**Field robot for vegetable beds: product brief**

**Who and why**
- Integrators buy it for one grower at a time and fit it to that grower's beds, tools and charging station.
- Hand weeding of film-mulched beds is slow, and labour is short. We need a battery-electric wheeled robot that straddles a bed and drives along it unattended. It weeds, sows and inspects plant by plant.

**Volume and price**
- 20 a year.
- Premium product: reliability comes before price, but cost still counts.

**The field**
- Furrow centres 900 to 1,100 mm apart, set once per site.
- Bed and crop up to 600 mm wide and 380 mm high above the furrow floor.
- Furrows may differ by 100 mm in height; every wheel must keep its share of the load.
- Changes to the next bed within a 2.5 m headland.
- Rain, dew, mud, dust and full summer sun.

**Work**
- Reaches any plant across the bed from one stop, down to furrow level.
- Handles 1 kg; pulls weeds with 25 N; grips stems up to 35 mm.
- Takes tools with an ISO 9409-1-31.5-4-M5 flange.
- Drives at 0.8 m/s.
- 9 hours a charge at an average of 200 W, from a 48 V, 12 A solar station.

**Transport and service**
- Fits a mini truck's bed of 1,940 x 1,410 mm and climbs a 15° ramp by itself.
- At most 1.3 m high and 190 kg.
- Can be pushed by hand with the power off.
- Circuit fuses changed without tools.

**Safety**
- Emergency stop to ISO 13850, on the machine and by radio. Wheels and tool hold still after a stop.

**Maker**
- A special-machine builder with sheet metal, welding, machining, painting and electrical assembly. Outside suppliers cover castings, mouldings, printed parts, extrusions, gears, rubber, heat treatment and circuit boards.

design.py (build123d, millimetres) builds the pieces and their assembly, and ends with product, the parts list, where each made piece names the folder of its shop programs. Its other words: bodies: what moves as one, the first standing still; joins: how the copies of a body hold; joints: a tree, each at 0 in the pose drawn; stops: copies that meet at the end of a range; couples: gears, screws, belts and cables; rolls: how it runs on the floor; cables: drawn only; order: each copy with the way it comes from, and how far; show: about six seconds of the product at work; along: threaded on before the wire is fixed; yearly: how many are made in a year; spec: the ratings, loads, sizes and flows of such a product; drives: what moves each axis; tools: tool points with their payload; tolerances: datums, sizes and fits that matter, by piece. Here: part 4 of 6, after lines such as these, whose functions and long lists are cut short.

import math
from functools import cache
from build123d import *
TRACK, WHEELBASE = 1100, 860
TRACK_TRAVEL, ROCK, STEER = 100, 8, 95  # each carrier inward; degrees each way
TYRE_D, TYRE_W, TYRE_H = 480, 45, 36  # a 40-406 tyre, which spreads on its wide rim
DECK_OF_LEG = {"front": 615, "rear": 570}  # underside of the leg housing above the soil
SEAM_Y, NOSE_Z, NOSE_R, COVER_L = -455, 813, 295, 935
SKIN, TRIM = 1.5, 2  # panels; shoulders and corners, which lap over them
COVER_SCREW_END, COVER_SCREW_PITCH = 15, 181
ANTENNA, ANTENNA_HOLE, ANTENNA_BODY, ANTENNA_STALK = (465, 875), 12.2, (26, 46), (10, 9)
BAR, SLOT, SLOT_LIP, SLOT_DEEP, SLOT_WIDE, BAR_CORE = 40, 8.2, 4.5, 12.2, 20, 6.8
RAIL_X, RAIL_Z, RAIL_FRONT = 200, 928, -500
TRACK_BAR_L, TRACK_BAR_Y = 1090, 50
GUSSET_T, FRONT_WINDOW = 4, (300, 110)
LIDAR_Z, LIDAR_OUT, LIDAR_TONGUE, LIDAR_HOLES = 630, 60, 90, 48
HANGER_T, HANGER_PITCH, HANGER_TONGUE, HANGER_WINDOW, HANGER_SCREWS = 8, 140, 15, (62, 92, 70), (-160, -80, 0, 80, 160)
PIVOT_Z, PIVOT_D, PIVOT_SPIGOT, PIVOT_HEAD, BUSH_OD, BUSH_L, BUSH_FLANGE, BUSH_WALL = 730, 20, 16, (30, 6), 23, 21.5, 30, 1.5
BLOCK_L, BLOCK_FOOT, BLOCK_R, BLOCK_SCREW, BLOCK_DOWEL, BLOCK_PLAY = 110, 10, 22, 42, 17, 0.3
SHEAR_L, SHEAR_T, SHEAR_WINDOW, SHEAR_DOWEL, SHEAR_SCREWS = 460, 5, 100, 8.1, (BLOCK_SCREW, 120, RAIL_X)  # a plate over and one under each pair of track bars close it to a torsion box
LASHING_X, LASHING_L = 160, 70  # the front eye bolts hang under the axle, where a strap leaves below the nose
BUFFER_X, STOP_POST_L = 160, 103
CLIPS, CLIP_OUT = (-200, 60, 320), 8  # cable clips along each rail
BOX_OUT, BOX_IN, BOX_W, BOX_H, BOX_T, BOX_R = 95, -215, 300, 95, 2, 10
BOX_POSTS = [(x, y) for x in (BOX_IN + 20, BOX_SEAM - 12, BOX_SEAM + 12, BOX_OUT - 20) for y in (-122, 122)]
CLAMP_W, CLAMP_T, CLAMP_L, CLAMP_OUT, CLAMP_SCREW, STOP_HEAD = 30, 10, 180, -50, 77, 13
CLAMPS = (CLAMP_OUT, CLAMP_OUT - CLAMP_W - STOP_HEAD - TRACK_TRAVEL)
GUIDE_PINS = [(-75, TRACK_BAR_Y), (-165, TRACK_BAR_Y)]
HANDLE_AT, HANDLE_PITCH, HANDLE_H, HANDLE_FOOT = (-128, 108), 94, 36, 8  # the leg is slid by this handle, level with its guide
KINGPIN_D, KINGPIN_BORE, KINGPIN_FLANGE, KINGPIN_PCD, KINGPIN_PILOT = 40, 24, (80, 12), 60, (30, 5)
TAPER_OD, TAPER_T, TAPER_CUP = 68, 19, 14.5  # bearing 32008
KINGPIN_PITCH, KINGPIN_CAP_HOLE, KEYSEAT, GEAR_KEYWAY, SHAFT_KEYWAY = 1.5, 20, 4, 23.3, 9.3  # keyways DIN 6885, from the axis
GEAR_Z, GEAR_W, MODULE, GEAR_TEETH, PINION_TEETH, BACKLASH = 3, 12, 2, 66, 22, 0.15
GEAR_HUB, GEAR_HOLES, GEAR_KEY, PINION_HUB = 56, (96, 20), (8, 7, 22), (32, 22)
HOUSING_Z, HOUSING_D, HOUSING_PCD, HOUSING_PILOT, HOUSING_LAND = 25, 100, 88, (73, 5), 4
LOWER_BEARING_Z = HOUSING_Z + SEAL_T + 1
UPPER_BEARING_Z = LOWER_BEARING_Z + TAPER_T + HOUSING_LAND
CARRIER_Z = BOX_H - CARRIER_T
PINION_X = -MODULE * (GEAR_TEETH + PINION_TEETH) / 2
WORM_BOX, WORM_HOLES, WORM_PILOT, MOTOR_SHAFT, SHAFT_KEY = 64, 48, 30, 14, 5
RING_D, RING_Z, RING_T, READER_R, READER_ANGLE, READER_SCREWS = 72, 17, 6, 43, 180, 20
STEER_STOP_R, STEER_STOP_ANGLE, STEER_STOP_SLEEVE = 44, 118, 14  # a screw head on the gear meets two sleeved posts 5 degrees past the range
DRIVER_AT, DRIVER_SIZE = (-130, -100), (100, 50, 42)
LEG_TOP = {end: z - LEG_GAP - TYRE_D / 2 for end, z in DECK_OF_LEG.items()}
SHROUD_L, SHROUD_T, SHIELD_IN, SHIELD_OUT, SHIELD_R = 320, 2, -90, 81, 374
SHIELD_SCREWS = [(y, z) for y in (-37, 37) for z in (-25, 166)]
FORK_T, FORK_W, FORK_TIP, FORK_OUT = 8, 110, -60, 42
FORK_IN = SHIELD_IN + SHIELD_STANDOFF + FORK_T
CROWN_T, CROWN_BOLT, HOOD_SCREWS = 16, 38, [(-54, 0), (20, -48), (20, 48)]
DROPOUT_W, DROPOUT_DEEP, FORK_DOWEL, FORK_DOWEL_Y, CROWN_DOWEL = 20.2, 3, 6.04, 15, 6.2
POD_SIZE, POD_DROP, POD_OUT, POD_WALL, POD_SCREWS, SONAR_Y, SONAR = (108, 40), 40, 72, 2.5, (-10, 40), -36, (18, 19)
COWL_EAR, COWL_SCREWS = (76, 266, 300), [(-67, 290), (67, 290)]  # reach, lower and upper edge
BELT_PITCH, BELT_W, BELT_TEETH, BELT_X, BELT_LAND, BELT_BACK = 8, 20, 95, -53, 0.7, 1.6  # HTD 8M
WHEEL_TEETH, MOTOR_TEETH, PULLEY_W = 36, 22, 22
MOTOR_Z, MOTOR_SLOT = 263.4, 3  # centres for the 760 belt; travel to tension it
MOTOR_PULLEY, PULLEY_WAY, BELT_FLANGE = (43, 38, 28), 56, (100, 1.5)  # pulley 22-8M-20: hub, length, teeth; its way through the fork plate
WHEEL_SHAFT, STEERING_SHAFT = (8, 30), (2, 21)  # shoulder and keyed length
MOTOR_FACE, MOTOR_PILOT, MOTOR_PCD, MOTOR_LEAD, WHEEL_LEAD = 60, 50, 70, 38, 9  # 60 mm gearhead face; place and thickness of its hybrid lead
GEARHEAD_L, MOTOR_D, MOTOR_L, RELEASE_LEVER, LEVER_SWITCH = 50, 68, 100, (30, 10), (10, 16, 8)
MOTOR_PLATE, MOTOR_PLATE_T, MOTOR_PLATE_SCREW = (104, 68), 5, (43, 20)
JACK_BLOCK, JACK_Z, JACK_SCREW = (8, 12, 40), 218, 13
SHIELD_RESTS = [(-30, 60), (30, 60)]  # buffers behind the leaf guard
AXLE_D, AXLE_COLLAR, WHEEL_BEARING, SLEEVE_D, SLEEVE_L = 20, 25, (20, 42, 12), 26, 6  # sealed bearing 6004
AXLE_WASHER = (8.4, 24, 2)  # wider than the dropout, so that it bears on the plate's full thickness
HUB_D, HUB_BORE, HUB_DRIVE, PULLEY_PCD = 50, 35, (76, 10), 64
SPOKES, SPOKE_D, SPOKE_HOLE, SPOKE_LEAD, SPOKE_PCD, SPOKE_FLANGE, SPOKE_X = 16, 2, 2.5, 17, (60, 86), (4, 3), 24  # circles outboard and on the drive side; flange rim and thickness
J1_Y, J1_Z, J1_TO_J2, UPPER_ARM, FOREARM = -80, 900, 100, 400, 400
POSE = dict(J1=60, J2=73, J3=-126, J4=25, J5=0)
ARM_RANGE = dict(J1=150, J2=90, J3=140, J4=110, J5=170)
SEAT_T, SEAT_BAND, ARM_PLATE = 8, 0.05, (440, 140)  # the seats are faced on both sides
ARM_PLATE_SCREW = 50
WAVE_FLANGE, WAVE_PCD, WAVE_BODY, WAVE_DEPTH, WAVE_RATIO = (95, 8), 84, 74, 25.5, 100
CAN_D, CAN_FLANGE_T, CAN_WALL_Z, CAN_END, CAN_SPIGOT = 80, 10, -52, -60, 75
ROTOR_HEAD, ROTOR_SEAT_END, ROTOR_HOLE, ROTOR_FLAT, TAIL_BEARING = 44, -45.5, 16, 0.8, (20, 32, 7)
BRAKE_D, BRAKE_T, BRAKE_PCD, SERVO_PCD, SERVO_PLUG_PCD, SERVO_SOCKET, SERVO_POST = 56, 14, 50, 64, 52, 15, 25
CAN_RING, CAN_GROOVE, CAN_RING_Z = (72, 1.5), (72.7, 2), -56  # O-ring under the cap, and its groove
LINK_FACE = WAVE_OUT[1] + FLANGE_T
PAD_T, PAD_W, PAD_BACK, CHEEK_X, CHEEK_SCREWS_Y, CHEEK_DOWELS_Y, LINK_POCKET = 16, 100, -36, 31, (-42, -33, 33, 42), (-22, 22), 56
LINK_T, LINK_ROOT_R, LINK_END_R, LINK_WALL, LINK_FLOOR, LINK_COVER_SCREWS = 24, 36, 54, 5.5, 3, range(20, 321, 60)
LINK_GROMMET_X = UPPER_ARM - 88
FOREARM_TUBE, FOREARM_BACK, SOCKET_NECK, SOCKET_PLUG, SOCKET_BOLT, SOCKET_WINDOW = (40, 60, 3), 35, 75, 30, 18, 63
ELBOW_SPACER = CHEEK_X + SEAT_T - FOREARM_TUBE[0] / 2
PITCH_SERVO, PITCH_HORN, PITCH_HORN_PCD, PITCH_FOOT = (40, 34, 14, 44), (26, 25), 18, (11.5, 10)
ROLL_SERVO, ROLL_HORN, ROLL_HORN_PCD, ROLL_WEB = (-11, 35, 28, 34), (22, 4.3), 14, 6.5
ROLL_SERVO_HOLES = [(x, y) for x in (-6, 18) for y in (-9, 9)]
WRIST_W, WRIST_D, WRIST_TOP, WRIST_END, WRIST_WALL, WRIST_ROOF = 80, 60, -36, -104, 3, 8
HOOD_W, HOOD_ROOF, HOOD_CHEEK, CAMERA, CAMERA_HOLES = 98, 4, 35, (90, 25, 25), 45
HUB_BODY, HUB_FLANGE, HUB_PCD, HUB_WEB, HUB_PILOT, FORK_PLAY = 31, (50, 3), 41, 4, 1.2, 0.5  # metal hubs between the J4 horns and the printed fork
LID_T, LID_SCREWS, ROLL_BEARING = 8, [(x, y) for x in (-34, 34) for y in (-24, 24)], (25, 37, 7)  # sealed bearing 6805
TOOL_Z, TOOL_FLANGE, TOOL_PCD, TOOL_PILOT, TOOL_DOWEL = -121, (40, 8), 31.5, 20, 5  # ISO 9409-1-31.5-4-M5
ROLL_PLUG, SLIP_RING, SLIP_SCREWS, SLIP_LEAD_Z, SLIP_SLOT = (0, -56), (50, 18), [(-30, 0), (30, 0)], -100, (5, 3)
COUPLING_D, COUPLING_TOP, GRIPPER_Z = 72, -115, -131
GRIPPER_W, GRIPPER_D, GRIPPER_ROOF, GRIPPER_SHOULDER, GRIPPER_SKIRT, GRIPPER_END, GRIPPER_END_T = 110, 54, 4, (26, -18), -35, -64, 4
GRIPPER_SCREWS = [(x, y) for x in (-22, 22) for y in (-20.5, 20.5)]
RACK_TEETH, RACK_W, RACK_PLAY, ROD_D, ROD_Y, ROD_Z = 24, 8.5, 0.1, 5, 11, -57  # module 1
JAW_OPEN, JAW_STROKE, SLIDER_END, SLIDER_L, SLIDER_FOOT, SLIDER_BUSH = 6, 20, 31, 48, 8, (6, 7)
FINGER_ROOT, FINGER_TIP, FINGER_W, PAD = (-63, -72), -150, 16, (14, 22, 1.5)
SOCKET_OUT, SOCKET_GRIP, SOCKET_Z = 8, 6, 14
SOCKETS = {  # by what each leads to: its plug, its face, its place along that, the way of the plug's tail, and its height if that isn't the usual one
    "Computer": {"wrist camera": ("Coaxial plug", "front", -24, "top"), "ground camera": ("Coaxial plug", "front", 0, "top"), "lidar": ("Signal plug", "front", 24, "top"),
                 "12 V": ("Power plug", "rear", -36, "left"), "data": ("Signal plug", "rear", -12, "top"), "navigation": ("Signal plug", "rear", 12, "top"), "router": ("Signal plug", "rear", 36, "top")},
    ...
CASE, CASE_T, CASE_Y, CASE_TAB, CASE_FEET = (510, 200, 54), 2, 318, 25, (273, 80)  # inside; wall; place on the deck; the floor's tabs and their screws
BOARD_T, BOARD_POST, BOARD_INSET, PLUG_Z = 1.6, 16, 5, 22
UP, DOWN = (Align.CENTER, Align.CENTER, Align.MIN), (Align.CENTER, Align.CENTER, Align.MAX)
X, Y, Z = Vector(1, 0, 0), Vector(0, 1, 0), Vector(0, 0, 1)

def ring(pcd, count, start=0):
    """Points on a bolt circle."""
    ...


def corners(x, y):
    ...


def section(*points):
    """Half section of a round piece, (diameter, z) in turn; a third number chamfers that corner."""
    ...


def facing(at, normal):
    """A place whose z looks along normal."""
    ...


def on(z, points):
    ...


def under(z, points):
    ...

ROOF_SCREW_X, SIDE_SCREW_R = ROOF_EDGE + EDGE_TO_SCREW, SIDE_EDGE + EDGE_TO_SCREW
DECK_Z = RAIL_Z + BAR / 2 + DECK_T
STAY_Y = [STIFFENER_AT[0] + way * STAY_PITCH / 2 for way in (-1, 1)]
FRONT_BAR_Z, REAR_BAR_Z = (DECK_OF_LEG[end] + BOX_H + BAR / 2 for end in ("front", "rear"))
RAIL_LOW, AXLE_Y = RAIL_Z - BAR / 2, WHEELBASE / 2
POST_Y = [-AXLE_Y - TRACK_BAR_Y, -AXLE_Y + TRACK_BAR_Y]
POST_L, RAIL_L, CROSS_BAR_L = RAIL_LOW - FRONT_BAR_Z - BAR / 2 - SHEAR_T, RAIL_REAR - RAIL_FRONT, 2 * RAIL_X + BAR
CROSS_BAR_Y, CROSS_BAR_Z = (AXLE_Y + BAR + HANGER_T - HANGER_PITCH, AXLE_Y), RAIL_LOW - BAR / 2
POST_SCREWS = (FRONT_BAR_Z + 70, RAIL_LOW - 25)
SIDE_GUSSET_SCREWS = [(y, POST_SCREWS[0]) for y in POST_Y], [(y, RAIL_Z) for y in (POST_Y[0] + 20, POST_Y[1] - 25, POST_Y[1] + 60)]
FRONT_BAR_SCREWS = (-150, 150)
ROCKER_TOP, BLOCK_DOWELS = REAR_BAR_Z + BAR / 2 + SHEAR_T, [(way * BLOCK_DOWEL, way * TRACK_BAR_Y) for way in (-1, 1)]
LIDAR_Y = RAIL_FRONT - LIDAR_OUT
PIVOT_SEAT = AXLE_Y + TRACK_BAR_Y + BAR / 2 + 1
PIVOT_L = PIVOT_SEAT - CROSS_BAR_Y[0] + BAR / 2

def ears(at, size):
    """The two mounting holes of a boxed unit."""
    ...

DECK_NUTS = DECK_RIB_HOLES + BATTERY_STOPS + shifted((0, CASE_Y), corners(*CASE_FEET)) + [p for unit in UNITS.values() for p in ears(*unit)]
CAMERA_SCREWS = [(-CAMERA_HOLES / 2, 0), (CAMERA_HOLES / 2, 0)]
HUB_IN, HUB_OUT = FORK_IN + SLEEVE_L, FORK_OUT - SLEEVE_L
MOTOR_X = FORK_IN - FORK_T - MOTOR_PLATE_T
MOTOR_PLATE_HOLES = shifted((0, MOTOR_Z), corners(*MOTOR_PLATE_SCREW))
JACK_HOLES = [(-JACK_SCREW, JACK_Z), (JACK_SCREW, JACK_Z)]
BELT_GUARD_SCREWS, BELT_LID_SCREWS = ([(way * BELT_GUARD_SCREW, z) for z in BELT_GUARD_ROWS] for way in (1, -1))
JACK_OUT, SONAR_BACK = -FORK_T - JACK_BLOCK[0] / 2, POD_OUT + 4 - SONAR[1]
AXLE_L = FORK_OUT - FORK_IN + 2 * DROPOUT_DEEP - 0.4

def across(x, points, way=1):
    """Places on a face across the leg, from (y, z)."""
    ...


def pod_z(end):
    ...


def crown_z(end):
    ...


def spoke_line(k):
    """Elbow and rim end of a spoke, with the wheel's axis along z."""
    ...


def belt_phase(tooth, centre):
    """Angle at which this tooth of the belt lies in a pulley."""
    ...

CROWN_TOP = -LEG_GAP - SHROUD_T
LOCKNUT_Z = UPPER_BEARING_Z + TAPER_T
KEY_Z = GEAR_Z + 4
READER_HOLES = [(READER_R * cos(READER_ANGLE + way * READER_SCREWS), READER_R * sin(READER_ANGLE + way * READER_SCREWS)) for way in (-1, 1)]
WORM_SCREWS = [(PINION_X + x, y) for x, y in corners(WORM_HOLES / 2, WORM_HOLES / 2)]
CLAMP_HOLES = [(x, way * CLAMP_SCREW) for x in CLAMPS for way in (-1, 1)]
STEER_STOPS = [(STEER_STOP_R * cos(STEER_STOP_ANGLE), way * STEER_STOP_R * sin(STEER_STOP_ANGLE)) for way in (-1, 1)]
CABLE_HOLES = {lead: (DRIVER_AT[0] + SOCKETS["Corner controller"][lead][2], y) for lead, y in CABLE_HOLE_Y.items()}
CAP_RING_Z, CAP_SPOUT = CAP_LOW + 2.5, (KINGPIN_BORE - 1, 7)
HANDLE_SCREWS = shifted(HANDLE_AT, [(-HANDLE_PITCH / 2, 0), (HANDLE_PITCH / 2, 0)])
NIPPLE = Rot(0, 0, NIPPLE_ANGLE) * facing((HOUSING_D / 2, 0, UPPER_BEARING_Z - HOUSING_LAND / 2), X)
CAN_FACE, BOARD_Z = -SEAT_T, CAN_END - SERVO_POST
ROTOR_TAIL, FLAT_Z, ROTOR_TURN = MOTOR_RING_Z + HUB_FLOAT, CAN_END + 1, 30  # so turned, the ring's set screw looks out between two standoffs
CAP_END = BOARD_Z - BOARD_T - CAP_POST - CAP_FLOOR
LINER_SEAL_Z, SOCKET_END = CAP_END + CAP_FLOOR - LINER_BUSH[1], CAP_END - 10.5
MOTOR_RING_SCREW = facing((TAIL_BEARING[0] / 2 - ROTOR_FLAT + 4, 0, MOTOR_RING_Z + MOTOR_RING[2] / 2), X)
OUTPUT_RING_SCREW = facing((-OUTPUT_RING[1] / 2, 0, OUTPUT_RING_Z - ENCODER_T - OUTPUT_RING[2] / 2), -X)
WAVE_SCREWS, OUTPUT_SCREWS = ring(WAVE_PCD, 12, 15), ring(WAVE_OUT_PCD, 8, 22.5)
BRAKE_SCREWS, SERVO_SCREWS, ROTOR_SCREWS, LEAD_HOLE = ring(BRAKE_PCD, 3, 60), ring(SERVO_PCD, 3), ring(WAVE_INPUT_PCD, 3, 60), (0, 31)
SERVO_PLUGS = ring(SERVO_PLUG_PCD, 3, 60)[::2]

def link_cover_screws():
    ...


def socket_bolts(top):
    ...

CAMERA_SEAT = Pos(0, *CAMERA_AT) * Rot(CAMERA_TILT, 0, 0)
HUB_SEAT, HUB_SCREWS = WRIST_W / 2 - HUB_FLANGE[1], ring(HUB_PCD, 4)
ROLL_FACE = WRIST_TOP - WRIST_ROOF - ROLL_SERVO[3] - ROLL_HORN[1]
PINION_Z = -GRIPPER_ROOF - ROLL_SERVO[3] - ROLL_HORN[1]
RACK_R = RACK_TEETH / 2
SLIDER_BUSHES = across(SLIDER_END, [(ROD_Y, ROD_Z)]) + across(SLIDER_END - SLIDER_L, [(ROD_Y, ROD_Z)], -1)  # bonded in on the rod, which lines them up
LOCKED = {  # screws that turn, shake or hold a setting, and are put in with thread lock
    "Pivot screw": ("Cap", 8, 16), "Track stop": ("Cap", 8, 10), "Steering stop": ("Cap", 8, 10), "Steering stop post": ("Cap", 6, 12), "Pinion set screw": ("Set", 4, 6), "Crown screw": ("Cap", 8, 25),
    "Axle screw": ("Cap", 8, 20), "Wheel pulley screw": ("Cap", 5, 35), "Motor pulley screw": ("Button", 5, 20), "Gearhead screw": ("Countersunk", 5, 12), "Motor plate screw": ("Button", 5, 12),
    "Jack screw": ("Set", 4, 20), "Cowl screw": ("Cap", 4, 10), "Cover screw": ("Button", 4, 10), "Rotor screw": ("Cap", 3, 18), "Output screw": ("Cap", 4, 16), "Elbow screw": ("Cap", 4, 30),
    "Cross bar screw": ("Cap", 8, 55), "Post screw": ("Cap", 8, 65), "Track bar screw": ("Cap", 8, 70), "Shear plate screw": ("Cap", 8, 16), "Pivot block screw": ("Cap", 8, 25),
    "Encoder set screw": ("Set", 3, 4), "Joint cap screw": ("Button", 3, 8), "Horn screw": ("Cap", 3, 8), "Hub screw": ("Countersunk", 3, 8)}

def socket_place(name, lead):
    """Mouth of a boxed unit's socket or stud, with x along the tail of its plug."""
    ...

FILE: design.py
def make_fitting(head, high, thread, deep):
    """A button, switch, socket or antenna for one panel hole; its collar seats on z = 0."""
    with BuildPart() as fitting:
        revolve(section((0, high), (head, high, min(high / 3, 2)), (head, 0), (thread, 0), (thread, -10), (thread - 2, -10), (thread - 2, -deep), (0, -deep)), Axis.Z)
    return fitting.part


def make_satellite_antenna():
    (d, high), (stalk, foot) = ANTENNA_BODY, ANTENNA_STALK
    with BuildPart() as antenna:
        add(make_fitting(18, 2, 12, 16))
        revolve(section((0, 2), (stalk, 2), (stalk, foot), (d, foot, 1.5), (d, high, 2), (0, high)), Axis.Z)
    return antenna.part


def make_stop_head():
    with BuildPart() as head:
        revolve(section((0, 4), (18, 4), (18, 7), (30, 7), (30, 20, 2.5), (0, 20)), Axis.Z)
    return head.part


def make_isolator():
    with BuildPart() as switch:
        add(make_fitting(48, 8, 22, 46))
        with Locations((0, 0, 8)):
            Box(10, 44, 14, align=UP)
    return switch.part


# Where each copy stands, on which body, and in what order it goes in

PLACES, BODIES, JOINS, ORDER, JOINTS, COUPLES, STOPS, DRIVES = {}, {"frame": []}, [], [], [], [], [], []
WORLD, COVER, DECK, CONTROL_BOX = Pos(), Pos(0, SEAM_Y, NOSE_Z), Pos(0, 0, DECK_Z), Pos(0, CASE_Y, DECK_Z)


def point(frame, at=(0, 0, 0)):
    return [round(v, 3) for v in (frame * Pos(at)).position]


def heading(frame, way=Z):
    return [round(v, 6) + 0 for v in (frame * Pos(way)).position - frame.position]


def place(name, body, *places):
    first = len(PLACES.setdefault(name, [])) + 1
    PLACES[name] += places
    names = [f"{name}-{first + k}" for k in range(len(places))]
    BODIES.setdefault(body, []).extend(names)
    return names


def put(name, body, frame, spots=(WORLD,), way=None, travel=60, to=None, by=None):
    """Places copies in a frame and gives their steps: each comes along its own z unless way says otherwise, and is joined to another copy if that is named."""
    steps = {}
    for spot in spots:
        copy, = place(name, body, frame * spot)
        line = heading(frame * spot) if way is None else heading(frame, way)
        steps.setdefault(tuple(line), {"put": [], "from": line, "travel": travel})["put"].append(copy)
        if to:
            JOINS.append([copy, to, by])
    return list(steps.values())


def unit(frame, way, travel, *parts):
    """The parts of one bought unit, in one step: each (name, body), or (name, body, its own place)."""
    return [{"put": [place(name, body, frame * (own[0] if own else WORLD))[0] for name, body, *own in parts], "from": heading(frame, way), "travel": travel}]


def last(name, back=0):
    return f"{name}-{len(PLACES[name]) - back}"


def screws(kind, d, length, body, frame, spots):
    return put(f"{kind} screw M{d}x{length}", body, frame, spots, travel=length + 2)


def locked(name, body, frame, spots, travel=None):
    return put(f"{name}, thread lock", body, frame, spots, travel=travel or LOCKED[name][2] + 2)


def plugs(name, body, frame, drop=0):
    """The plugs on the leads of a boxed unit; drop is how far one comes down before it is pushed on from the side."""
    steps = [step for lead, (kind, *_) in SOCKETS[name].items() for step in put(kind, body, frame, [socket_place(name, lead)], travel=2 * SOCKET_GRIP)]
    return [{"put": step["put"], "path": [[step["travel"] * v for v in step["from"]], [0, 0, drop]]} if drop and not step["from"][2] else step for step in steps]


def group(name, steps, frame, way, travel):
    ORDER.append({"group": name, "steps": steps})
    return [{"put": ["@" + name], "from": heading(frame, way), "travel": travel}]


def hinge(name, base, moves, frame, limits=None, **more):
    JOINTS.append({"name": name, "type": "hinge", "on": base, "moves": moves, "at": point(frame), "axis": heading(frame), **({"range": limits} if limits else {}), **more})


class Member:
    """A length of profile and the slot nuts that are slid into it before it is fitted."""

    def __init__(self, name, body, start, along, length):
        self.body, self.frame, self.along = body, facing(start, along), Vector(along)
        self.steps = put(name, body, self.frame)
        self.copy, self.nuts = last(name), {"put": [], "from": list(along), "travel": length + 30}

    def screws(self, grip, normal, points, name=None):
        """Screws into its slot nuts; the points lie on the profile's face."""
        normal = Vector(normal)
        self.nuts["put"] += place("Slot nut", self.body, *[Plane(Vector(p) - normal * SLOT_LIP, x_dir=self.along, z_dir=normal).location for p in points])
        length = 2 * round((grip + 10) / 2)
        return put(name or f"Cap screw M8x{length}", self.body, WORLD, [facing(Vector(p) + normal * grip, normal) for p in points], travel=length + 2)

    def fit(self, way, travel=60):
        return group(self.copy.lower().replace("-", " "), self.steps + [self.nuts], WORLD, way, travel)


SIDES = {"left": -1, "right": 1}
rails = {s: Member("Rail", "frame", (s * RAIL_X, RAIL_FRONT, RAIL_Z), Y, RAIL_L) for s in (-1, 1)}
posts = {(s, y): Member("Post", "frame", (s * RAIL_X, y, RAIL_LOW - POST_L), Z, POST_L) for s in (-1, 1) for y in POST_Y}
cross_bars = [Member("Cross bar", "frame", (-CROSS_BAR_L / 2, y, CROSS_BAR_Z), X, CROSS_BAR_L) for y in CROSS_BAR_Y]
bars = {"front": [Member("Front track bar", "frame", (-TRACK_BAR_L / 2, y, FRONT_BAR_Z), X, TRACK_BAR_L) for y in POST_Y],
        "rear": [Member("Rear track bar", "rocker", (-TRACK_BAR_L / 2, -y, REAR_BAR_Z), X, TRACK_BAR_L) for y in POST_Y[::-1]]}


def pressure_plates(spots, turn=0):
    """Under the heads of through screws; unturned, a plate lies across a slot that runs along y."""
    return put("Pressure plate", "frame", WORLD, [spot * Rot(0, 0, turn) for spot in spots], travel=20)


def close_box(end, body, y, z):
    """A pair of track bars between two shear plates; the screws that also hold something else come later."""
    half, (first, second) = BAR / 2, bars[end]
    steps = first.fit(Z) + put("Shear plate", body, WORLD, under(z - half, [(0, y)])) + second.fit(Z) + put("Shear plate", body, WORLD, on(z + half, [(0, y)]))
    for member in (first, second):
        for way in (-1, 1):
            places = SHEAR_SCREWS[:-1] if end == "front" else SHEAR_SCREWS[way > 0:]
            steps += member.screws(SHEAR_T, way * Z, [(s * x, member.frame.position.Y, z + way * half) for x in places for s in (-1, 1)], "Shear plate screw, thread lock")
    return steps


def build_frame():
    half, tops = BAR / 2, [(s * RAIL_X, y) for s, y in posts]
    stops, foot = [(-BUFFER_X, AXLE_Y), (BUFFER_X, AXLE_Y)], RAIL_LOW - BAR - STOP_POST_L
    steps = rails[-1].fit(Z) + cross_bars[0].fit(-Z) + cross_bars[1].fit(-Z) + rails[1].fit(Z)
    for s, rail in rails.items():
        steps += pressure_plates(under(RAIL_LOW - BAR, [(s * RAIL_X, y) for y in CROSS_BAR_Y]), 90)
        steps += rail.screws(BAR + SHEAR_T, -Z, [(s * RAIL_X, y, RAIL_LOW) for y in CROSS_BAR_Y], "Cross bar screw, thread lock")
        clips = place("Cable clip", "frame", *across(s * (RAIL_X + half), [(y, RAIL_Z) for y in CLIPS], s))
        rail.nuts["put"] += clips
        JOINS.extend([clip, rail.copy, "clamp"] for clip in clips)
    steps += put("Stop post", "frame", WORLD, on(foot, stops), -Z) + pressure_plates(on(RAIL_LOW, stops), 90) + locked("Post screw", "frame", WORLD, on(RAIL_LOW + SHEAR_T, stops))
    steps += put("Rocker buffer", "frame", WORLD, under(foot, stops), travel=30)
    for post in posts.values():
        steps += post.fit(-Z)
    steps += pressure_plates(on(RAIL_Z + half, tops)) + locked("Post screw", "frame", WORLD, on(RAIL_Z + half + SHEAR_T, tops))
    eyes, reach = [(s * LASHING_X, POST_Y[0]) for s in (-1, 1)], half + SHEAR_T
    axle = close_box("front", "frame", -AXLE_Y, FRONT_BAR_Z) + put("Front eye bolt", "frame", WORLD, under(FRONT_BAR_Z - reach, eyes), travel=LASHING_L + 2)  # to lash it by, with the two behind
    axle += put("Washer M8", "frame", WORLD, on(FRONT_BAR_Z + reach, eyes), travel=25) + put("Nut M8", "frame", WORLD, on(FRONT_BAR_Z + reach + 1.6, eyes), travel=25)
    steps += group("front axle", axle, WORLD, -Z, 60) + locked("Track bar screw", "frame", WORLD, under(FRONT_BAR_Z - half - SHEAR_T, tops))
    steps += put("Front plate", "frame", Pos(0, RAIL_FRONT, 0), way=-Y)
    steps += bars["front"][0].screws(GUSSET_T, -Y, [(x, RAIL_FRONT, FRONT_BAR_Z) for x in FRONT_BAR_SCREWS])
    for s, rail in rails.items():
        steps += posts[s, POST_Y[0]].screws(GUSSET_T, -Y, [(s * RAIL_X, RAIL_FRONT, z) for z in POST_SCREWS])
        side = s * (RAIL_X + half)
        steps += put("Side gusset", "frame", WORLD, [facing((side + min(s, 0) * GUSSET_T, 0, 0), X)], s * X)
        for y, z in SIDE_GUSSET_SCREWS[0]:
            steps += posts[s, y].screws(GUSSET_T, s * X, [(side, y, z)])
        steps += rail.screws(GUSSET_T, s * X, [(side, y, z) for y, z in SIDE_GUSSET_SCREWS[1]])
    for s, name, member, y in zip((-1, 1), ("Front hanger", "Rear hanger"), cross_bars, CROSS_BAR_Y):
        face = y + s * half
        steps += put(name, "frame", Plane((0, face, PIVOT_Z), x_dir=-s * X, z_dir=s * Y).location)
        steps += member.screws(HANGER_T, s * Y, [(x, face, CROSS_BAR_Z) for x in HANGER_SCREWS])
    steps += put("Lidar", "frame", Pos(0, LIDAR_Y, LIDAR_Z), way=-Z)
    return steps + screws("Cap", 4, 10, "frame", Pos(0, LIDAR_Y, 0), on(LIDAR_Z + GUSSET_T, corners(LIDAR_HOLES / 2, LIDAR_HOLES / 2)))


def build_rocker():
    pivot, steps = facing((0, 0, PIVOT_Z), Y), close_box("rear", "rocker", AXLE_Y, REAR_BAR_Z)
    for s, member in zip((-1, 1), bars["rear"]):
        y = AXLE_Y + s * TRACK_BAR_Y
        block = Plane((0, y, PIVOT_Z), x_dir=s * X, z_dir=-s * Y).location
        bushed = put("Pivot block", "rocker", block) + put("Pivot bush", "rocker", block, [Pos(0, 0, BAR / 2 + BLOCK_PLAY)], to=last("Pivot block"), by="press")
        bushed += put("Dowel 8x16", "rocker", WORLD, under(ROCKER_TOP - SHEAR_T + 16, [(s * BLOCK_DOWEL, y)]), travel=20, to=last("Pivot block"), by="press")
        steps += group(f"pivot block {len(PLACES['Pivot block'])}", bushed, WORLD, Z, 60)
        steps += member.screws(BLOCK_FOOT + SHEAR_T, Z, [(way * BLOCK_SCREW, y, ROCKER_TOP - SHEAR_T) for way in (-1, 1)], "Pivot block screw, thread lock")
    front = PIVOT_SEAT - PIVOT_L - HANGER_T
    steps = group("rocker", steps, WORLD, -Z, 120) + put("Pivot sleeve", "frame", pivot, under(AXLE_Y + BAR / 2 - 0.1, [(0, 0)]), Y)
    steps += put("Pivot pin", "frame", pivot, [Pos(0, 0, PIVOT_SEAT)], travel=PIVOT_L + 20)
    steps += put("Pivot washer", "frame", pivot, under(front, [(0, 0)])) + locked("Pivot screw", "frame", pivot, under(front - 2, [(0, 0)]))
    hinge("rocker", "frame", "rocker", pivot * Pos(0, 0, AXLE_Y), [-ROCK, ROCK], holds_by="load")
    STOPS.extend({"joint": "rocker", "at": at, "between": [last("Shear plate"), f"Rocker buffer-{k}"]} for k, at in ((1, ROCK), (2, -ROCK)))
    return steps


def build_wheel(tag, leg):
    """It goes in from below with the belt on its pulley, while the belt's lid is off."""
    fork, wheel, axis = f"{tag} leg", f"{tag} wheel", leg * facing((0, 0, 0), X) * Rot(0, 0, 90 + belt_phase(BELT_TEETH - 8, 0))
    middle, wide = (HUB_IN + HUB_OUT) / 2, WHEEL_BEARING[2]
    steps = put("Hub", wheel, axis) + put("Rim", wheel, axis)
    for k in range(SPOKES):
        elbow, end = spoke_line(k)
        spot = Plane(elbow, x_dir=(end.X - elbow.X, end.Y - elbow.Y, 0), z_dir=Z * (-1) ** k).location
        steps.append({"put": place(("Outer spoke", "Inner spoke")[k % 2], wheel, axis * spot), "in_place": "threaded"})  # its nipple, screwed on through the rim, is drawn on it
    steps += put("Tyre", wheel, axis, to=last("Rim"), by="press")  # levered on, and held by its beads and the air in its tube
    outer = BELT_X - PULLEY_W / 2 - BELT_FLANGE[1]
    steps += put("Belt flange", wheel, axis, [Pos(0, 0, BELT_X + PULLEY_W / 2)], -Z) + put("Wheel pulley", wheel, axis, [Pos(0, 0, BELT_X)], -Z)
    steps += put("Timing belt", fork, leg, [Plane((BELT_X, 0, 0), x_dir=Z, z_dir=X).location], -X) + put("Belt flange", wheel, axis, [Pos(0, 0, outer)], -Z)
    steps += locked("Wheel pulley screw", wheel, axis, under(outer, ring(PULLEY_PCD, 4, 45)))
    for way, start in ((-1, HUB_IN - 0.1), (1, HUB_OUT - wide + 0.1)):
        steps += unit(axis * Pos(0, 0, start), way * Z, 40, ("Wheel bearing inner ring", fork), ("Wheel bearing outer ring", wheel))
        JOINS.append([last("Wheel bearing outer ring"), last("Hub"), "press"])  # with retaining compound, for the hub grows in the sun
        steps += put("Axle", fork, axis, [Pos(0, 0, middle)], travel=AXLE_L + 10) if way < 0 else []
    steps += put("Axle sleeve", fork, axis, under(HUB_IN - 0.1, [(0, 0)]) + on(HUB_OUT + 0.1, [(0, 0)]), travel=20)
    hinge(wheel, fork, wheel, leg * facing((0, 0, 0), heading(leg, X)[0] * X))
    return group(wheel, steps, leg, -Z, TYRE_D)


def fork_faces(leg):
    """The faces of the inner and the outer fork plate that look at the wheel."""
    return leg * facing((FORK_IN, 0, 0), X), leg * Plane((FORK_OUT, 0, 0), x_dir=-Y, z_dir=-X).location


def build_fork(tag, end, leg):
    fork, name, (inner, outer) = f"{tag} leg", end.capitalize(), fork_faces(leg)
    plate = put(f"{name} inner fork plate", fork, inner) + put("Keyhole grommet", fork, inner, [Pos(MOTOR_LEAD, MOTOR_Z, 0)], travel=15)
    plate += put("Jack block", fork, inner, [Pos(0, JACK_Z, JACK_OUT) * Rot(0, 90, 0)], -Z) + screws("Cap", 4, 16, fork, inner, on(0, JACK_HOLES))
    plate += put("Belt guard", fork, inner) + put("Tapping screw 2.9x16", fork, inner, under(-FORK_T, BELT_GUARD_SCREWS), travel=18)
    plate += put("Shield standoff", fork, inner, under(-FORK_T, SHIELD_SCREWS), travel=12)
    pod = put(f"{name} outer fork plate", fork, outer) + put("Split grommet 4", fork, outer, under(-FORK_T, [(-SONAR_Y, pod_z(end))]), travel=15)
    pod += put("Sensor pod", fork, leg, [Pos(0, 0, pod_z(end))], X) + put("Tapping screw 2.9x16", fork, outer, on(0, [(-y, pod_z(end)) for y in POD_SCREWS]), travel=18)
    pod += put("Shield buffer", fork, outer, under(-FORK_T, SHIELD_RESTS), travel=15)
    steps = put("Fork crown", fork, leg, [Pos(0, 0, LEG_TOP[end] - SHROUD_T)])
    steps += put("Dowel 6x16", fork, leg, [facing((x - way * 9, -way * FORK_DOWEL_Y, crown_z(end)), way * X) for x, way in ((FORK_IN, -1), (FORK_OUT, 1))], travel=20, to=last("Fork crown"), by="press")
    steps += group(f"{tag} inner plate", plate, leg, -X, 80) + group(f"{tag} outer plate", pod, leg, X, 60)
    for side in (inner, outer):
        steps += locked("Crown screw", fork, side, under(-FORK_T, [(-CROWN_BOLT, crown_z(end)), (CROWN_BOLT, crown_z(end))]))
    shroud = put(f"{name} leg hood", fork, leg) + put(f"{name} outer shield", fork, leg, way=X, to=last(f"{name} leg hood"), by="weld")  # TIG, ground flush
    shroud += put("Leaf guard", fork, leg, way=-X, travel=20, to=last(f"{name} outer shield"), by="glue")
    steps += group(f"{tag} shroud", shroud, leg, Z, 460) + screws("Button", 5, 8, fork, leg, on(LEG_TOP[end], HOOD_SCREWS))
    steps += put("Side sensor", fork, leg, across(SONAR_BACK, [(SONAR_Y, pod_z(end))]), travel=30, to=last("Sensor pod"), by="glue")
    return group(f"{tag} fork", steps, leg, -Z, 60)


def build_drive(tag, end, leg):
    """With the wheel in and the belt in view, the motor's pulley enters it low in its slots; the jack screw lifts it until a thumb bends a span by 4, the plate's screws are locked, and the lid goes on."""
    fork, drive, name, inner = f"{tag} leg", f"{tag} motor shaft", end.capitalize(), fork_faces(leg)[0]
    back, turn, tip = MOTOR_X - FORK_IN, Rot(0, 0, 90 + belt_phase(37, MOTOR_Z)), WHEEL_SHAFT[0] + MOTOR_PULLEY[1]
    motor = inner * Pos(0, MOTOR_Z, back)
    geared = put("Motor plate", fork, motor) + unit(motor, -Z, 60, ("Wheel gearmotor", fork), ("Wheel gearmotor shaft", drive, turn), *[(part, fork, Pos(0, 0, -MOTOR_L)) for part in ("Brake release lever", "Lever switch")])
    geared += locked("Gearhead screw", fork, motor, on(MOTOR_PLATE_T, ring(MOTOR_PCD, 4, 45))) + put("Motor pulley", drive, motor * turn, [Pos(0, 0, WHEEL_SHAFT[0])])
    geared += put("Pulley washer", drive, motor, [Pos(0, 0, tip)]) + locked("Motor pulley screw", drive, motor, [Pos(0, 0, tip + 1.5)])
    steps = [{"put": group(f"{tag} wheel motor", geared, leg, -X, 0)[0]["put"], "path": [heading(leg, -Z * MOTOR_SLOT), heading(leg, -X * 80)]}]
    steps += locked("Jack screw", fork, inner, [facing((0, MOTOR_Z - MOTOR_PLATE[1] / 2 - LOCKED["Jack screw"][2], JACK_OUT), -Y)])
    steps += put("Washer M5", fork, inner, under(back, MOTOR_PLATE_HOLES), travel=10) + locked("Motor plate screw", fork, inner, under(back - 1, MOTOR_PLATE_HOLES))
    lid = put("Belt lid", fork, inner) + put("Insert M3", fork, inner, under(0, BELT_LID_SCREWS), travel=10, to=last("Belt lid"), by="press")
    steps += [{"put": group(f"{tag} belt lid", lid, leg, -Y, 0)[0]["put"], "path": [heading(leg, -Y * 100), heading(leg, -X * 60)]}] + screws("Cap", 3, 12, fork, inner, under(-FORK_T, BELT_LID_SCREWS))
    shield = put(f"{name} inner shield", fork, leg) + put("Clinch nut M4", fork, leg, across(SHIELD_IN, COWL_SCREWS), travel=5, to=last(f"{name} inner shield"), by="press")
    steps += group(f"{tag} inner shield", shield, leg, -X, 130) + screws("Button", 5, 8, fork, leg, across(SHIELD_IN - SHROUD_T, SHIELD_SCREWS, -1))
    cowl = put("Motor cowl", fork, leg) + put("Cowl cheek", fork, leg, way=-Z, to=last("Motor cowl"), by="weld")
    steps += group(f"{tag} cowl", cowl, leg, -X, 120) + locked("Cowl screw", fork, leg, across(SHIELD_IN - 2 * SHROUD_T, COWL_SCREWS, -1))
    hinge(drive, fork, drive, leg * facing((0, 0, MOTOR_Z), heading(leg, X)[0] * X))
    return steps


def build_steering(tag, base):
    carrier, fork, pinion = f"{tag} carrier", f"{tag} leg", f"{tag} pinion"
    bearings = [Pos(0, 0, LOWER_BEARING_Z + TAPER_T) * Rot(180, 0, 0), Pos(0, 0, UPPER_BEARING_Z)]
    spindle = put("Kingpin", fork, base) + put("Dowel 6x16", fork, base, under(CROWN_TOP + 9, [(-KINGPIN_PCD / 2, 0)]), travel=20, to=last("Kingpin"), by="press")
    spindle += put("Gear key", fork, base, across(KINGPIN_D / 2 - KEYSEAT, [(0, KEY_Z + GEAR_KEY[2] / 2)]), travel=10) + put("Steering gear", fork, base, travel=100)
    spindle += locked("Steering stop", fork, base, on(GEAR_Z + GEAR_W, [(STEER_STOP_R, 0)]))
    spindle += put("Steering encoder ring", fork, base, travel=90, to=last("Steering gear"), by="glue")
    steps = put("Bearing housing", carrier, base) + put("Grease nipple", carrier, base, [NIPPLE], travel=10)
    for spot in bearings:
        steps += unit(base * spot, Z, 50, ("Kingpin bearing cup", carrier), ("Kingpin bearing cone", fork))
        JOINS.append([last("Kingpin bearing cup"), last("Bearing housing"), "press"])
    steps += put("Kingpin seal", carrier, base, [Pos(0, 0, HOUSING_Z)], -Z, to=last("Bearing housing"), by="press")
    steps += put("Steering encoder reader", carrier, base, way=-Z) + screws("Cap", 3, 10, carrier, base, under(RING_Z + 2, READER_HOLES))
    for spot in under(HOUSING_Z, STEER_STOPS):
        steps += locked("Steering stop post", carrier, base, [spot]) + put("Stop sleeve", carrier, base, [spot], travel=10, to=last("Steering stop post, thread lock"), by="glue")
    steps += group(f"{tag} kingpin", spindle, base, -Z, 110) + put("Kingpin locknut", fork, base, [Pos(0, 0, LOCKNUT_Z)], travel=25)
    steps += group(f"{tag} cap", put("Kingpin cap", carrier, base) + put("Cap O-ring", carrier, base, [Pos(0, 0, CAP_RING_Z)], -Z, 15), base, Z, 30)
    plate = put("Carrier plate", carrier, base) + put("Clinch nut M6", carrier, base, under(CARRIER_Z, CLAMP_HOLES), travel=5, to=last("Carrier plate"), by="press")
    plate += put("Dowel 8x12", carrier, base, on(CARRIER_Z, GUIDE_PINS), travel=15, to=last("Carrier plate"), by="press")
    plate += put("Carrier seal", carrier, base, travel=20, to=last("Carrier plate"), by="glue")
    for lead, d in (("trunk", 7), ("wheel", WHEEL_LEAD), ("sensor", 4)):
        plate += put(f"Split grommet {d}", carrier, base, on(BOX_H, [CABLE_HOLES[lead]]), travel=15)
    steps += group(f"{tag} carrier plate", plate, base, Z, 30) + screws("Countersunk", 6, 20, carrier, base, on(BOX_H, ring(HOUSING_PCD, 6, 30)))
    motor, turn = base * Pos(PINION_X, 0, HOUSING_Z + 2) * Rot(180, 0, 0), Rot(0, 0, 180 / PINION_TEETH)
    gear = base * Pos(PINION_X, 0, HOUSING_Z - PINION_HUB[1]) * Rot(0, 0, -180 / PINION_TEETH)
    geared = unit(motor, Z, 60, ("Steering gearmotor", carrier), ("Steering gearmotor shaft", pinion, turn)) + put("Steering pinion", pinion, gear, way=-Z, travel=30)
    geared += locked("Pinion set screw", pinion, gear, [facing((MOTOR_SHAFT / 2 + 2 + 6, 0, PINION_HUB[1] - 4.5), X)])
    moves = group(f"{tag} steering motor", geared, base, -Z, 0)
    moves[0] = {"put": moves[0]["put"], "path": [heading(base, -Z * 4), heading(base, -X * 20), heading(base, -Z * 100)]}
    steps += put("Track handle", carrier, base, on(BOX_H, [HANDLE_AT])) + put("Cap screw M6x16", carrier, base, on(BOX_H + HANDLE_FOOT, HANDLE_SCREWS), travel=50)
    steps += moves + screws("Countersunk", 5, 16, carrier, base, on(BOX_H, WORM_SCREWS))
    seat = base * under(CARRIER_Z, [DRIVER_AT])[0]
    steps += group(f"{tag} controller", put("Corner controller", carrier, seat) + plugs("Corner controller", carrier, seat), base, -Z, 80) + screws("Cap", 4, 10, carrier, seat, on(4, ears((0, 0), DRIVER_SIZE)))
    housing = put("Leg housing", carrier, base) + put("Seam cord", carrier, base, way=-X, travel=10, to=last("Leg housing"), by="glue")
    steps += put("Housing standoff", carrier, base, under(CARRIER_Z, BOX_POSTS), travel=12) + group(f"{tag} housing", housing, base, -Z, 120) + put("Housing cover", carrier, base, way=-X, travel=180)
    hinge(f"{tag} steering", carrier, fork, base, [-STEER, STEER])
    hinge(pinion, carrier, pinion, gear)
    COUPLES.append({"follows": pinion, "drive": f"{tag} steering", "ratio": -GEAR_TEETH / PINION_TEETH, "between": [last("Steering pinion"), last("Steering gear")]})
    DRIVES.append({"joint": f"{tag} steering", "by": [last("Steering gearmotor"), last("Steering gearmotor shaft")], "rated": 34, "peak": 60, "speed": 60})
    return steps + screws("Button", 5, 8, carrier, base, under(0, BOX_POSTS)) + put("V-ring", fork, base, way=-Z, travel=30, to=last("Kingpin"), by="press")


CORNERS = {f"{end} {side}": (end, Pos(s * TRACK / 2, y * AXLE_Y, 0) * Rot(0, 0, 90 - 90 * s)) for end, y in (("front", -1), ("rear", 1)) for side, s in SIDES.items()}


def build_corner(tag):
    end, ground = CORNERS[tag]
    base, leg, carrier, fork = ground * Pos(0, 0, DECK_OF_LEG[end]), ground * Pos(0, 0, TYRE_D / 2), f"{tag} carrier", f"{tag} leg"
    steps = build_steering(tag, base) + build_fork(tag, end, leg) + locked("Crown screw", fork, base, under(CROWN_TOP - CROWN_T, ring(KINGPIN_PCD, 4, 45)))
    steps += build_wheel(tag, leg)
    for x, way in ((FORK_IN - FORK_T, -1), (FORK_OUT + FORK_T, 1)):
        steps += put("Axle washer", fork, leg, across(x, [(0, 0)], way), -Z, 100) + locked("Axle screw", fork, leg, across(x + way * AXLE_WASHER[2], [(0, 0)], way), 60)
    steps += build_drive(tag, end, leg)
    COUPLES.append({"follows": f"{tag} motor shaft", "drive": f"{tag} wheel", "between": [last("Motor pulley"), last("Wheel pulley")], "belt": last("Timing belt")})
    DRIVES.append({"joint": f"{tag} wheel", "by": [last("Wheel gearmotor"), last("Wheel gearmotor shaft")], "rated": 35, "peak": 50, "speed": 240, "brake": True})
    member, top = bars[end][0], BOX_H + BAR
    stop = (point(base, (CLAMPS[1] + (CLAMP_W + STOP_HEAD) / 2, 0, 0))[0], member.frame.position.Y, point(base)[2] + top)
    steps = member.screws(0, Z, [stop], "Track stop, thread lock") + group(f"{tag} corner", steps, base, -Z, 60)
    stop = steps[0]["put"][0]
    steps += put("Clamp bar", carrier, base, on(top, [(x, 0) for x in CLAMPS]), travel=30) + screws("Cap", 6, 65, carrier, base, on(top + CLAMP_T, CLAMP_HOLES))
    JOINTS.append({"name": f"{tag} track", "type": "slide", "on": member.body, "moves": carrier, "at": point(base, (0, 0, BOX_H)), "axis": heading(base, X), "range": [-TRACK_TRAVEL, 0],
                   "holds_by": [last("Clamp bar"), member.copy]})
    STOPS.extend({"joint": f"{tag} track", "at": at, "between": [last("Clamp bar", back), stop]} for at, back in ((0, 0), (-TRACK_TRAVEL, 1)))
    return steps

def build_joint(name, seat, out, fixed, moves, speed):
    """One joint module on its seat; out is the same place, turned with the next link. Once the drive is mounted, each encoder ring is slid against a 0.8 feeler on it and locked."""
    rotor, spin = f"{name} rotor", Rot(0, 0, ROTOR_TURN)
    reducer = unit(seat, Z, 60, ("Strain wave housing", fixed), ("Strain wave output", moves, seat.inverse() * out), ("Strain wave input", rotor, spin))
    reducer += put("Rotor shaft", rotor, seat * spin, way=-Z) + put("Motor rotor", rotor, seat, way=-Z, to=last("Rotor shaft"), by="glue")
    reducer += locked("Rotor screw", rotor, seat * spin, under(ROTOR_SEAT_END, ROTOR_SCREWS))
    can = put("Motor housing", fixed, seat) + unit(seat * Pos(0, 0, CAN_END + 1), Z, 70, ("Tail bearing inner ring", rotor), ("Tail bearing outer ring", fixed))
    JOINS.extend([[last("Tail bearing outer ring"), last("Motor housing"), "glue"], [last("Tail bearing inner ring"), last("Rotor shaft"), "press"]])
    can += put("Motor stator", fixed, seat, to=last("Motor housing"), by="glue")
    can += put("Lead sleeve", fixed, seat, [Pos(LEAD_HOLE)], -Z, 15, last("Motor housing"), "glue") + put("Joint O-ring", fixed, seat, [Pos(0, 0, CAN_RING_Z)], -Z, 15)
    cap = put("Joint cap", fixed, seat) + put("Liner bush", fixed, seat, way=Z, to=last("Joint cap"), by="press")
    cap += put("Liner seal", fixed, seat, [Pos(0, 0, LINER_SEAL_Z)], -Z, 10, last("Joint cap"), "press") + put("Socket grommet", fixed, seat, under(CAP_END, SERVO_PLUGS), travel=10)
    flange = put("Output flange", moves, out) + put("Bore liner", moves, out, way=-Z, to=last("Output flange"), by="glue")
    steps = group(f"{name} reducer", reducer, seat, Z, 100) + group(f"{name} motor", can, seat, -Z, 90) + screws("Cap", 3, 25, fixed, seat, on(WAVE_FLANGE[1], WAVE_SCREWS))
    steps += unit(seat, -Z, 30, ("Brake", fixed), ("Brake disc", rotor, spin)) + screws("Cap", 3, 20, fixed, seat, under(CAN_END - BRAKE_T, BRAKE_SCREWS))
    steps += put("Motor encoder ring", rotor, seat * spin, way=-Z, travel=15) + group(f"{name} flange", flange, seat, Z, 150)
    steps += put("Drive standoff", fixed, seat, under(CAN_END, SERVO_SCREWS), travel=30) + put("Servo drive", fixed, seat, way=-Z, travel=30)
    steps += put("Cap standoff", fixed, seat, under(BOARD_Z - BOARD_T, SERVO_SCREWS), travel=10) + locked("Encoder set screw", rotor, seat * spin, [MOTOR_RING_SCREW], 10)
    steps += put("Output encoder ring", moves, seat, way=-Z, travel=30) + locked("Encoder set screw", moves, seat, [OUTPUT_RING_SCREW], 10)
    steps += group(f"{name} cap", cap, seat, -Z, 70) + locked("Joint cap screw", fixed, seat, under(CAP_END, SERVO_SCREWS))
    hinge(rotor, fixed, rotor, seat)
    COUPLES.append({"follows": rotor, "drive": name, "ratio": -WAVE_RATIO, "between": [last("Strain wave input"), last("Strain wave output")], "unit": True})
    DRIVES.append({"joint": name, "by": [last("Motor stator"), last("Motor rotor")], "rated": 40, "peak": 82, "speed": speed, "brake": True})
    return steps


TURRET = Pos(0, J1_Y, J1_Z - J1_TO_J2) * Rot(0, 0, POSE["J1"])
UPPER = TURRET * Rot(POSE["J2"], 0, 0)
FORE = UPPER * Pos(0, 0, -UPPER_ARM) * Rot(POSE["J3"], 0, 0)
FORE_END = FORE * Pos(0, 0, -FOREARM)
WRIST = FORE_END * Rot(POSE["J4"], 0, 0)
TOOL = WRIST * Rot(0, 0, POSE["J5"])
GRIPPER = TOOL * Pos(0, 0, GRIPPER_Z)
J2_X = CHEEK_X + SEAT_T
J3_X = J2_X + LINK_FACE
SEATS = {"J1": facing((0, J1_Y, J1_Z), -Z), "J2": TURRET * facing((J2_X, 0, 0), X), "J3": UPPER * facing((J3_X, 0, -UPPER_ARM), -X)}
LINK = UPPER * Plane((J3_X, 0, 0), x_dir=-Z, z_dir=X).location
GRIP_RATIO = math.radians(RACK_R)
DRIVE_TAILS = {"J1": (-X, -Y), "J2": (X, -X), "J3": (X, -Y)}  # the way of each plug's tail on its seat


def drive_socket(name, k):
    return Plane((*SERVO_PLUGS[k], SOCKET_END), x_dir=DRIVE_TAILS[name][k], z_dir=-Z).location


def build_gripper():
    turn, servo = Rot(0, 0, -JAW_OPEN / GRIP_RATIO), GRIPPER * Pos(0, 0, -GRIPPER_ROOF)
    steps = put("Gripper frame", "gripper", GRIPPER) + unit(servo, -Z, 70, ("Gripper servo", "gripper"), ("Gripper servo horn", "gripper pinion", turn))
    steps += screws("Countersunk", 3, 8, "gripper", GRIPPER, on(0, ROLL_SERVO_HOLES)) + put("Gripper pinion", "gripper pinion", GRIPPER * turn, [Pos(0, 0, PINION_Z)], -Z)
    steps += screws("Countersunk", 3, 12, "gripper pinion", GRIPPER * turn, under(PINION_Z - RACK_W, ring(ROLL_HORN_PCD, 2)))
    hinge("grip", "gripper", "gripper pinion", GRIPPER * Rot(180, 0, 0), [-JAW_OPEN / GRIP_RATIO, (JAW_STROKE - JAW_OPEN) / GRIP_RATIO])
    DRIVES.append({"joint": "grip", "by": ["Gripper servo-1", "Gripper servo horn-1"], "rated": 1.5, "peak": 3, "speed": 240})
    for k in (1, 2):
        body, jaw = f"finger {k}", GRIPPER * Rot(0, 0, 180 * (k - 1)) * Pos(JAW_OPEN, 0, 0)
        finger = put("Finger", body, jaw) + put("Finger pad", body, jaw, across(PAD[2], [(0, FINGER_TIP + PAD[1] / 2 + 0.5)], -1), travel=5, to=last("Finger"), by="glue")
        finger += put("Slider bush", body, jaw, SLIDER_BUSHES, travel=10, to=last("Finger"), by="glue")
        steps += group(body, finger, jaw, Y, 50)
        JOINTS.append({"name": body, "type": "slide", "on": "gripper", "moves": body, "at": point(jaw, (0, ROD_Y, ROD_Z)), "axis": heading(jaw, X), "range": [-JAW_OPEN, JAW_STROKE - JAW_OPEN]})
        COUPLES.append({"follows": body, "drive": "grip", "ratio": GRIP_RATIO, "between": [last("Finger"), "Gripper pinion-1"]})
        STOPS.extend([{"joint": body, "at": JAW_STROKE - JAW_OPEN, "between": [last("Finger"), "Gripper frame-1"]}, {"joint": body, "at": -JAW_OPEN, "between": ["Finger pad-1", "Finger pad-2"]}])
    steps += put("Guide rod", "gripper", GRIPPER, across(-GRIPPER_W / 2, [(-ROD_Y, ROD_Z), (ROD_Y, ROD_Z)]), travel=GRIPPER_W + 5, to="Gripper frame-1", by="glue")
    return group("gripper", steps, GRIPPER, -Z, 30) + screws("Cap", 3, 10, "gripper", GRIPPER, under(-GRIPPER_ROOF, GRIPPER_SCREWS))


def build_wrist():
    servo, lid, camera = WRIST * Pos(0, 0, WRIST_TOP - WRIST_ROOF), WRIST * Pos(0, 0, WRIST_END), WRIST * CAMERA_SEAT
    steps = put("Wrist housing", "wrist", WRIST)
    for way in (-1, 1):
        steps += put("Insert M3", "wrist", WRIST, across(way * HUB_SEAT, HUB_SCREWS, way), travel=10, to="Wrist housing-1", by="press")
    steps += unit(servo, -Z, 70, ("Roll servo", "wrist"), ("Roll servo horn", "gripper", Rot(0, 0, POSE["J5"] + 45))) + screws("Countersunk", 3, 12, "wrist", WRIST, on(WRIST_TOP, ROLL_SERVO_HOLES))
    steps += put("Wrist grommet", "wrist", WRIST, across(WRIST_W / 2, [ROLL_PLUG]), travel=10)
    steps += put("Depth camera", "wrist", camera, way=-Z) + screws("Button", 3, 8, "wrist", camera, on(HOOD_ROOF, CAMERA_SCREWS))
    bearing = put("Wrist lid", "wrist", lid) + unit(lid * Pos(0, 0, -ROLL_BEARING[2]), Z, 15, ("Roll bearing inner ring", "gripper"), ("Roll bearing outer ring", "wrist"))
    JOINS.extend([["Roll bearing outer ring-1", "Wrist lid-1", "press"], ["Roll bearing inner ring-1", "Tool flange-1", "press"], ["Slip ring rotor-1", "Tool flange-1", "glue"]])
    bearing += put("Tool flange", "gripper", TOOL, way=-Z) + unit(lid, Z, 40, ("Slip ring", "wrist"), ("Slip ring rotor", "gripper")) + screws("Cap", 3, 10, "wrist", lid, on(3, SLIP_SCREWS))
    steps += group("wrist lid", bearing, lid, -Z, 40) + put("Tapping screw 2.9x16", "wrist", lid, under(-LID_T, LID_SCREWS), travel=20)
    steps += screws("Cap", 3, 10, "gripper", TOOL, under(ROLL_FACE - ROLL_WEB, ring(ROLL_HORN_PCD, 4, 45)))
    steps += put("Dowel 5x12", "gripper", TOOL, under(TOOL_Z + 7, [(TOOL_PCD / 2, 0)]), travel=15, to="Tool flange-1", by="press")
    steps += put("Tool coupling", "gripper", TOOL, way=-Z) + screws("Countersunk", 5, 16, "gripper", TOOL, under(GRIPPER_Z, ring(TOOL_PCD, 4, 45)))
    steps = group("wrist", steps, WRIST, -Z, 80)
    for way in (-1, 1):
        hub = WRIST * across(way * PITCH_HORN[1], [(0, 0)], way)[0]
        steps += put("Horn hub", "wrist", hub, travel=25) + locked("Horn screw", "wrist", hub, on(HUB_WEB, ring(PITCH_HORN_PCD, 4, 45)), 25)
        steps += locked("Hub screw", "wrist", hub, on(WRIST_W / 2 - PITCH_HORN[1], HUB_SCREWS))
    return steps


def build_arm():
    pad, flange = TURRET * Pos(0, 0, J1_TO_J2 - LINK_FACE), on(LINK_FACE + SEAT_T, OUTPUT_SCREWS)
    outs = {"J1": TURRET * facing((0, 0, J1_TO_J2), -Z), "J2": UPPER * facing((J2_X, 0, 0), X), "J3": FORE * facing((J3_X, 0, 0), -X)}
    steps = put("Arm plate", "frame", SEATS["J1"]) + build_joint("J1", SEATS["J1"], outs["J1"], "frame", "turret", 90)
    dowelled = put("Turret pad", "turret", pad) + put("Dowel 5x12", "turret", pad, across(CHEEK_X - 7, [(y, -PAD_T / 2) for y in CHEEK_DOWELS_Y]), travel=15, to="Turret pad-1", by="press")
    steps += group("turret pad", dowelled, pad, -Z, 60) + locked("Output screw", "turret", outs["J1"], flange) + put("Turret cheek", "turret", SEATS["J2"])
    steps += screws("Cap", 5, 20, "turret", pad, across(J2_X, [(y, -PAD_T / 2) for y in CHEEK_SCREWS_Y])) + build_joint("J2", SEATS["J2"], outs["J2"], "turret", "upper arm", 60)
    steps += put("Upper arm", "upper arm", LINK) + locked("Output screw", "upper arm", outs["J2"], flange) + build_joint("J3", SEATS["J3"], outs["J3"], "upper arm", "forearm", 90)
    cover = put("Upper arm cover", "upper arm", LINK, [Pos(0, 0, LINK_T)]) + put("Link grommet", "upper arm", LINK, [Pos(LINK_GROMMET_X, 0, LINK_T + SKIN)], travel=10)
    steps += group("upper arm cover", cover, LINK, Z, 100) + screws("Button", 3, 8, "upper arm", LINK, on(LINK_T + SKIN, link_cover_screws()))
    steps += put("Elbow spacer", "forearm", outs["J3"], [Pos(0, 0, LINK_FACE)]) + put("Forearm", "forearm", FORE, way=-X)
    steps += locked("Elbow screw", "forearm", outs["J3"], on(LINK_FACE + ELBOW_SPACER + FOREARM_TUBE[2], OUTPUT_SCREWS), 70)
    steps += put("Hole plug", "forearm", FORE * facing((-FOREARM_TUBE[0] / 2, 0, 0), -X), on(0, OUTPUT_SCREWS), travel=10)
    steps += put("Tube plug", "forearm", FORE, [Pos(0, 0, FOREARM_BACK)], travel=10, to="Forearm-1", by="press")
    socket = put("Wrist socket", "forearm", FORE_END) + unit(FORE_END, -Z, 20, ("Pitch servo", "forearm"), ("Pitch servo horns", "wrist", Rot(POSE["J4"], 0, 0) * facing((0, 0, 0), X)))
    socket += put("Cap screw M3x10", "forearm", FORE_END, on(PITCH_SERVO[3] + 6, corners(*PITCH_FOOT)), travel=70)
    steps += group("wrist socket", socket, FORE, -Z, 50) + screws("Cap", 4, 50, "forearm", FORE_END, socket_bolts(0))
    steps += put("Nut M4", "forearm", FORE_END, [p * Pos(0, 0, -FOREARM_TUBE[0]) * Rot(180, 0, 0) for p in socket_bolts(0)], travel=15) + build_wrist() + build_gripper()
    chain = ("frame", "turret", "upper arm", "forearm", "wrist", "gripper")
    for k, (name, frame) in enumerate(zip(POSE, (TURRET, *[f * facing((0, 0, 0), X) for f in (UPPER, FORE, WRIST)], TOOL))):
        hinge(name, chain[k], chain[k + 1], frame, [-ARM_RANGE[name] - POSE[name], ARM_RANGE[name] - POSE[name]])
    DRIVES.extend([{"joint": "J4", "by": ["Pitch servo-1", "Pitch servo horns-1"], "rated": 5, "peak": 10, "speed": 120}, {"joint": "J5", "by": ["Roll servo-1", "Roll servo horn-1"], "rated": 2, "peak": 4, "speed": 180}])
    steps = group("arm", steps, WORLD, -Z, 120)
    for s, rail in rails.items():
        steps += rail.screws(SEAT_T, -Z, [(s * RAIL_X, J1_Y + way * ARM_PLATE_SCREW, RAIL_LOW) for way in (-1, 1)])
    return steps


def build_bulkhead(name, face, *more):
    """A rib or the rear panel, with the nuts for the cover screws."""
    frame = Pos(0, face, NOSE_Z)
    nuts = under(NOSE_R - 2 * SKIN, [(s * ROOF_SCREW_X, -COVER_SCREW_END) for s in (-1, 1)]) + list(more)
    return put(name, "frame", frame) + put("Clinch nut M4", "frame", frame, nuts, travel=5, to=last(name), by="press")


def fitting(name, frame, thread, *more):
    return unit(frame, Z, 60, (name, "frame"), *[(part, "frame") for part in more]) + put(f"Panel nut M{thread}", "frame", frame, under(-SKIN, [(0, 0)]), travel=50)


STAYS = [Pos(0, y, 0) * Rot(0, 0, 90 - 90 * s) for s in (-1, 1) for y in STAY_Y]
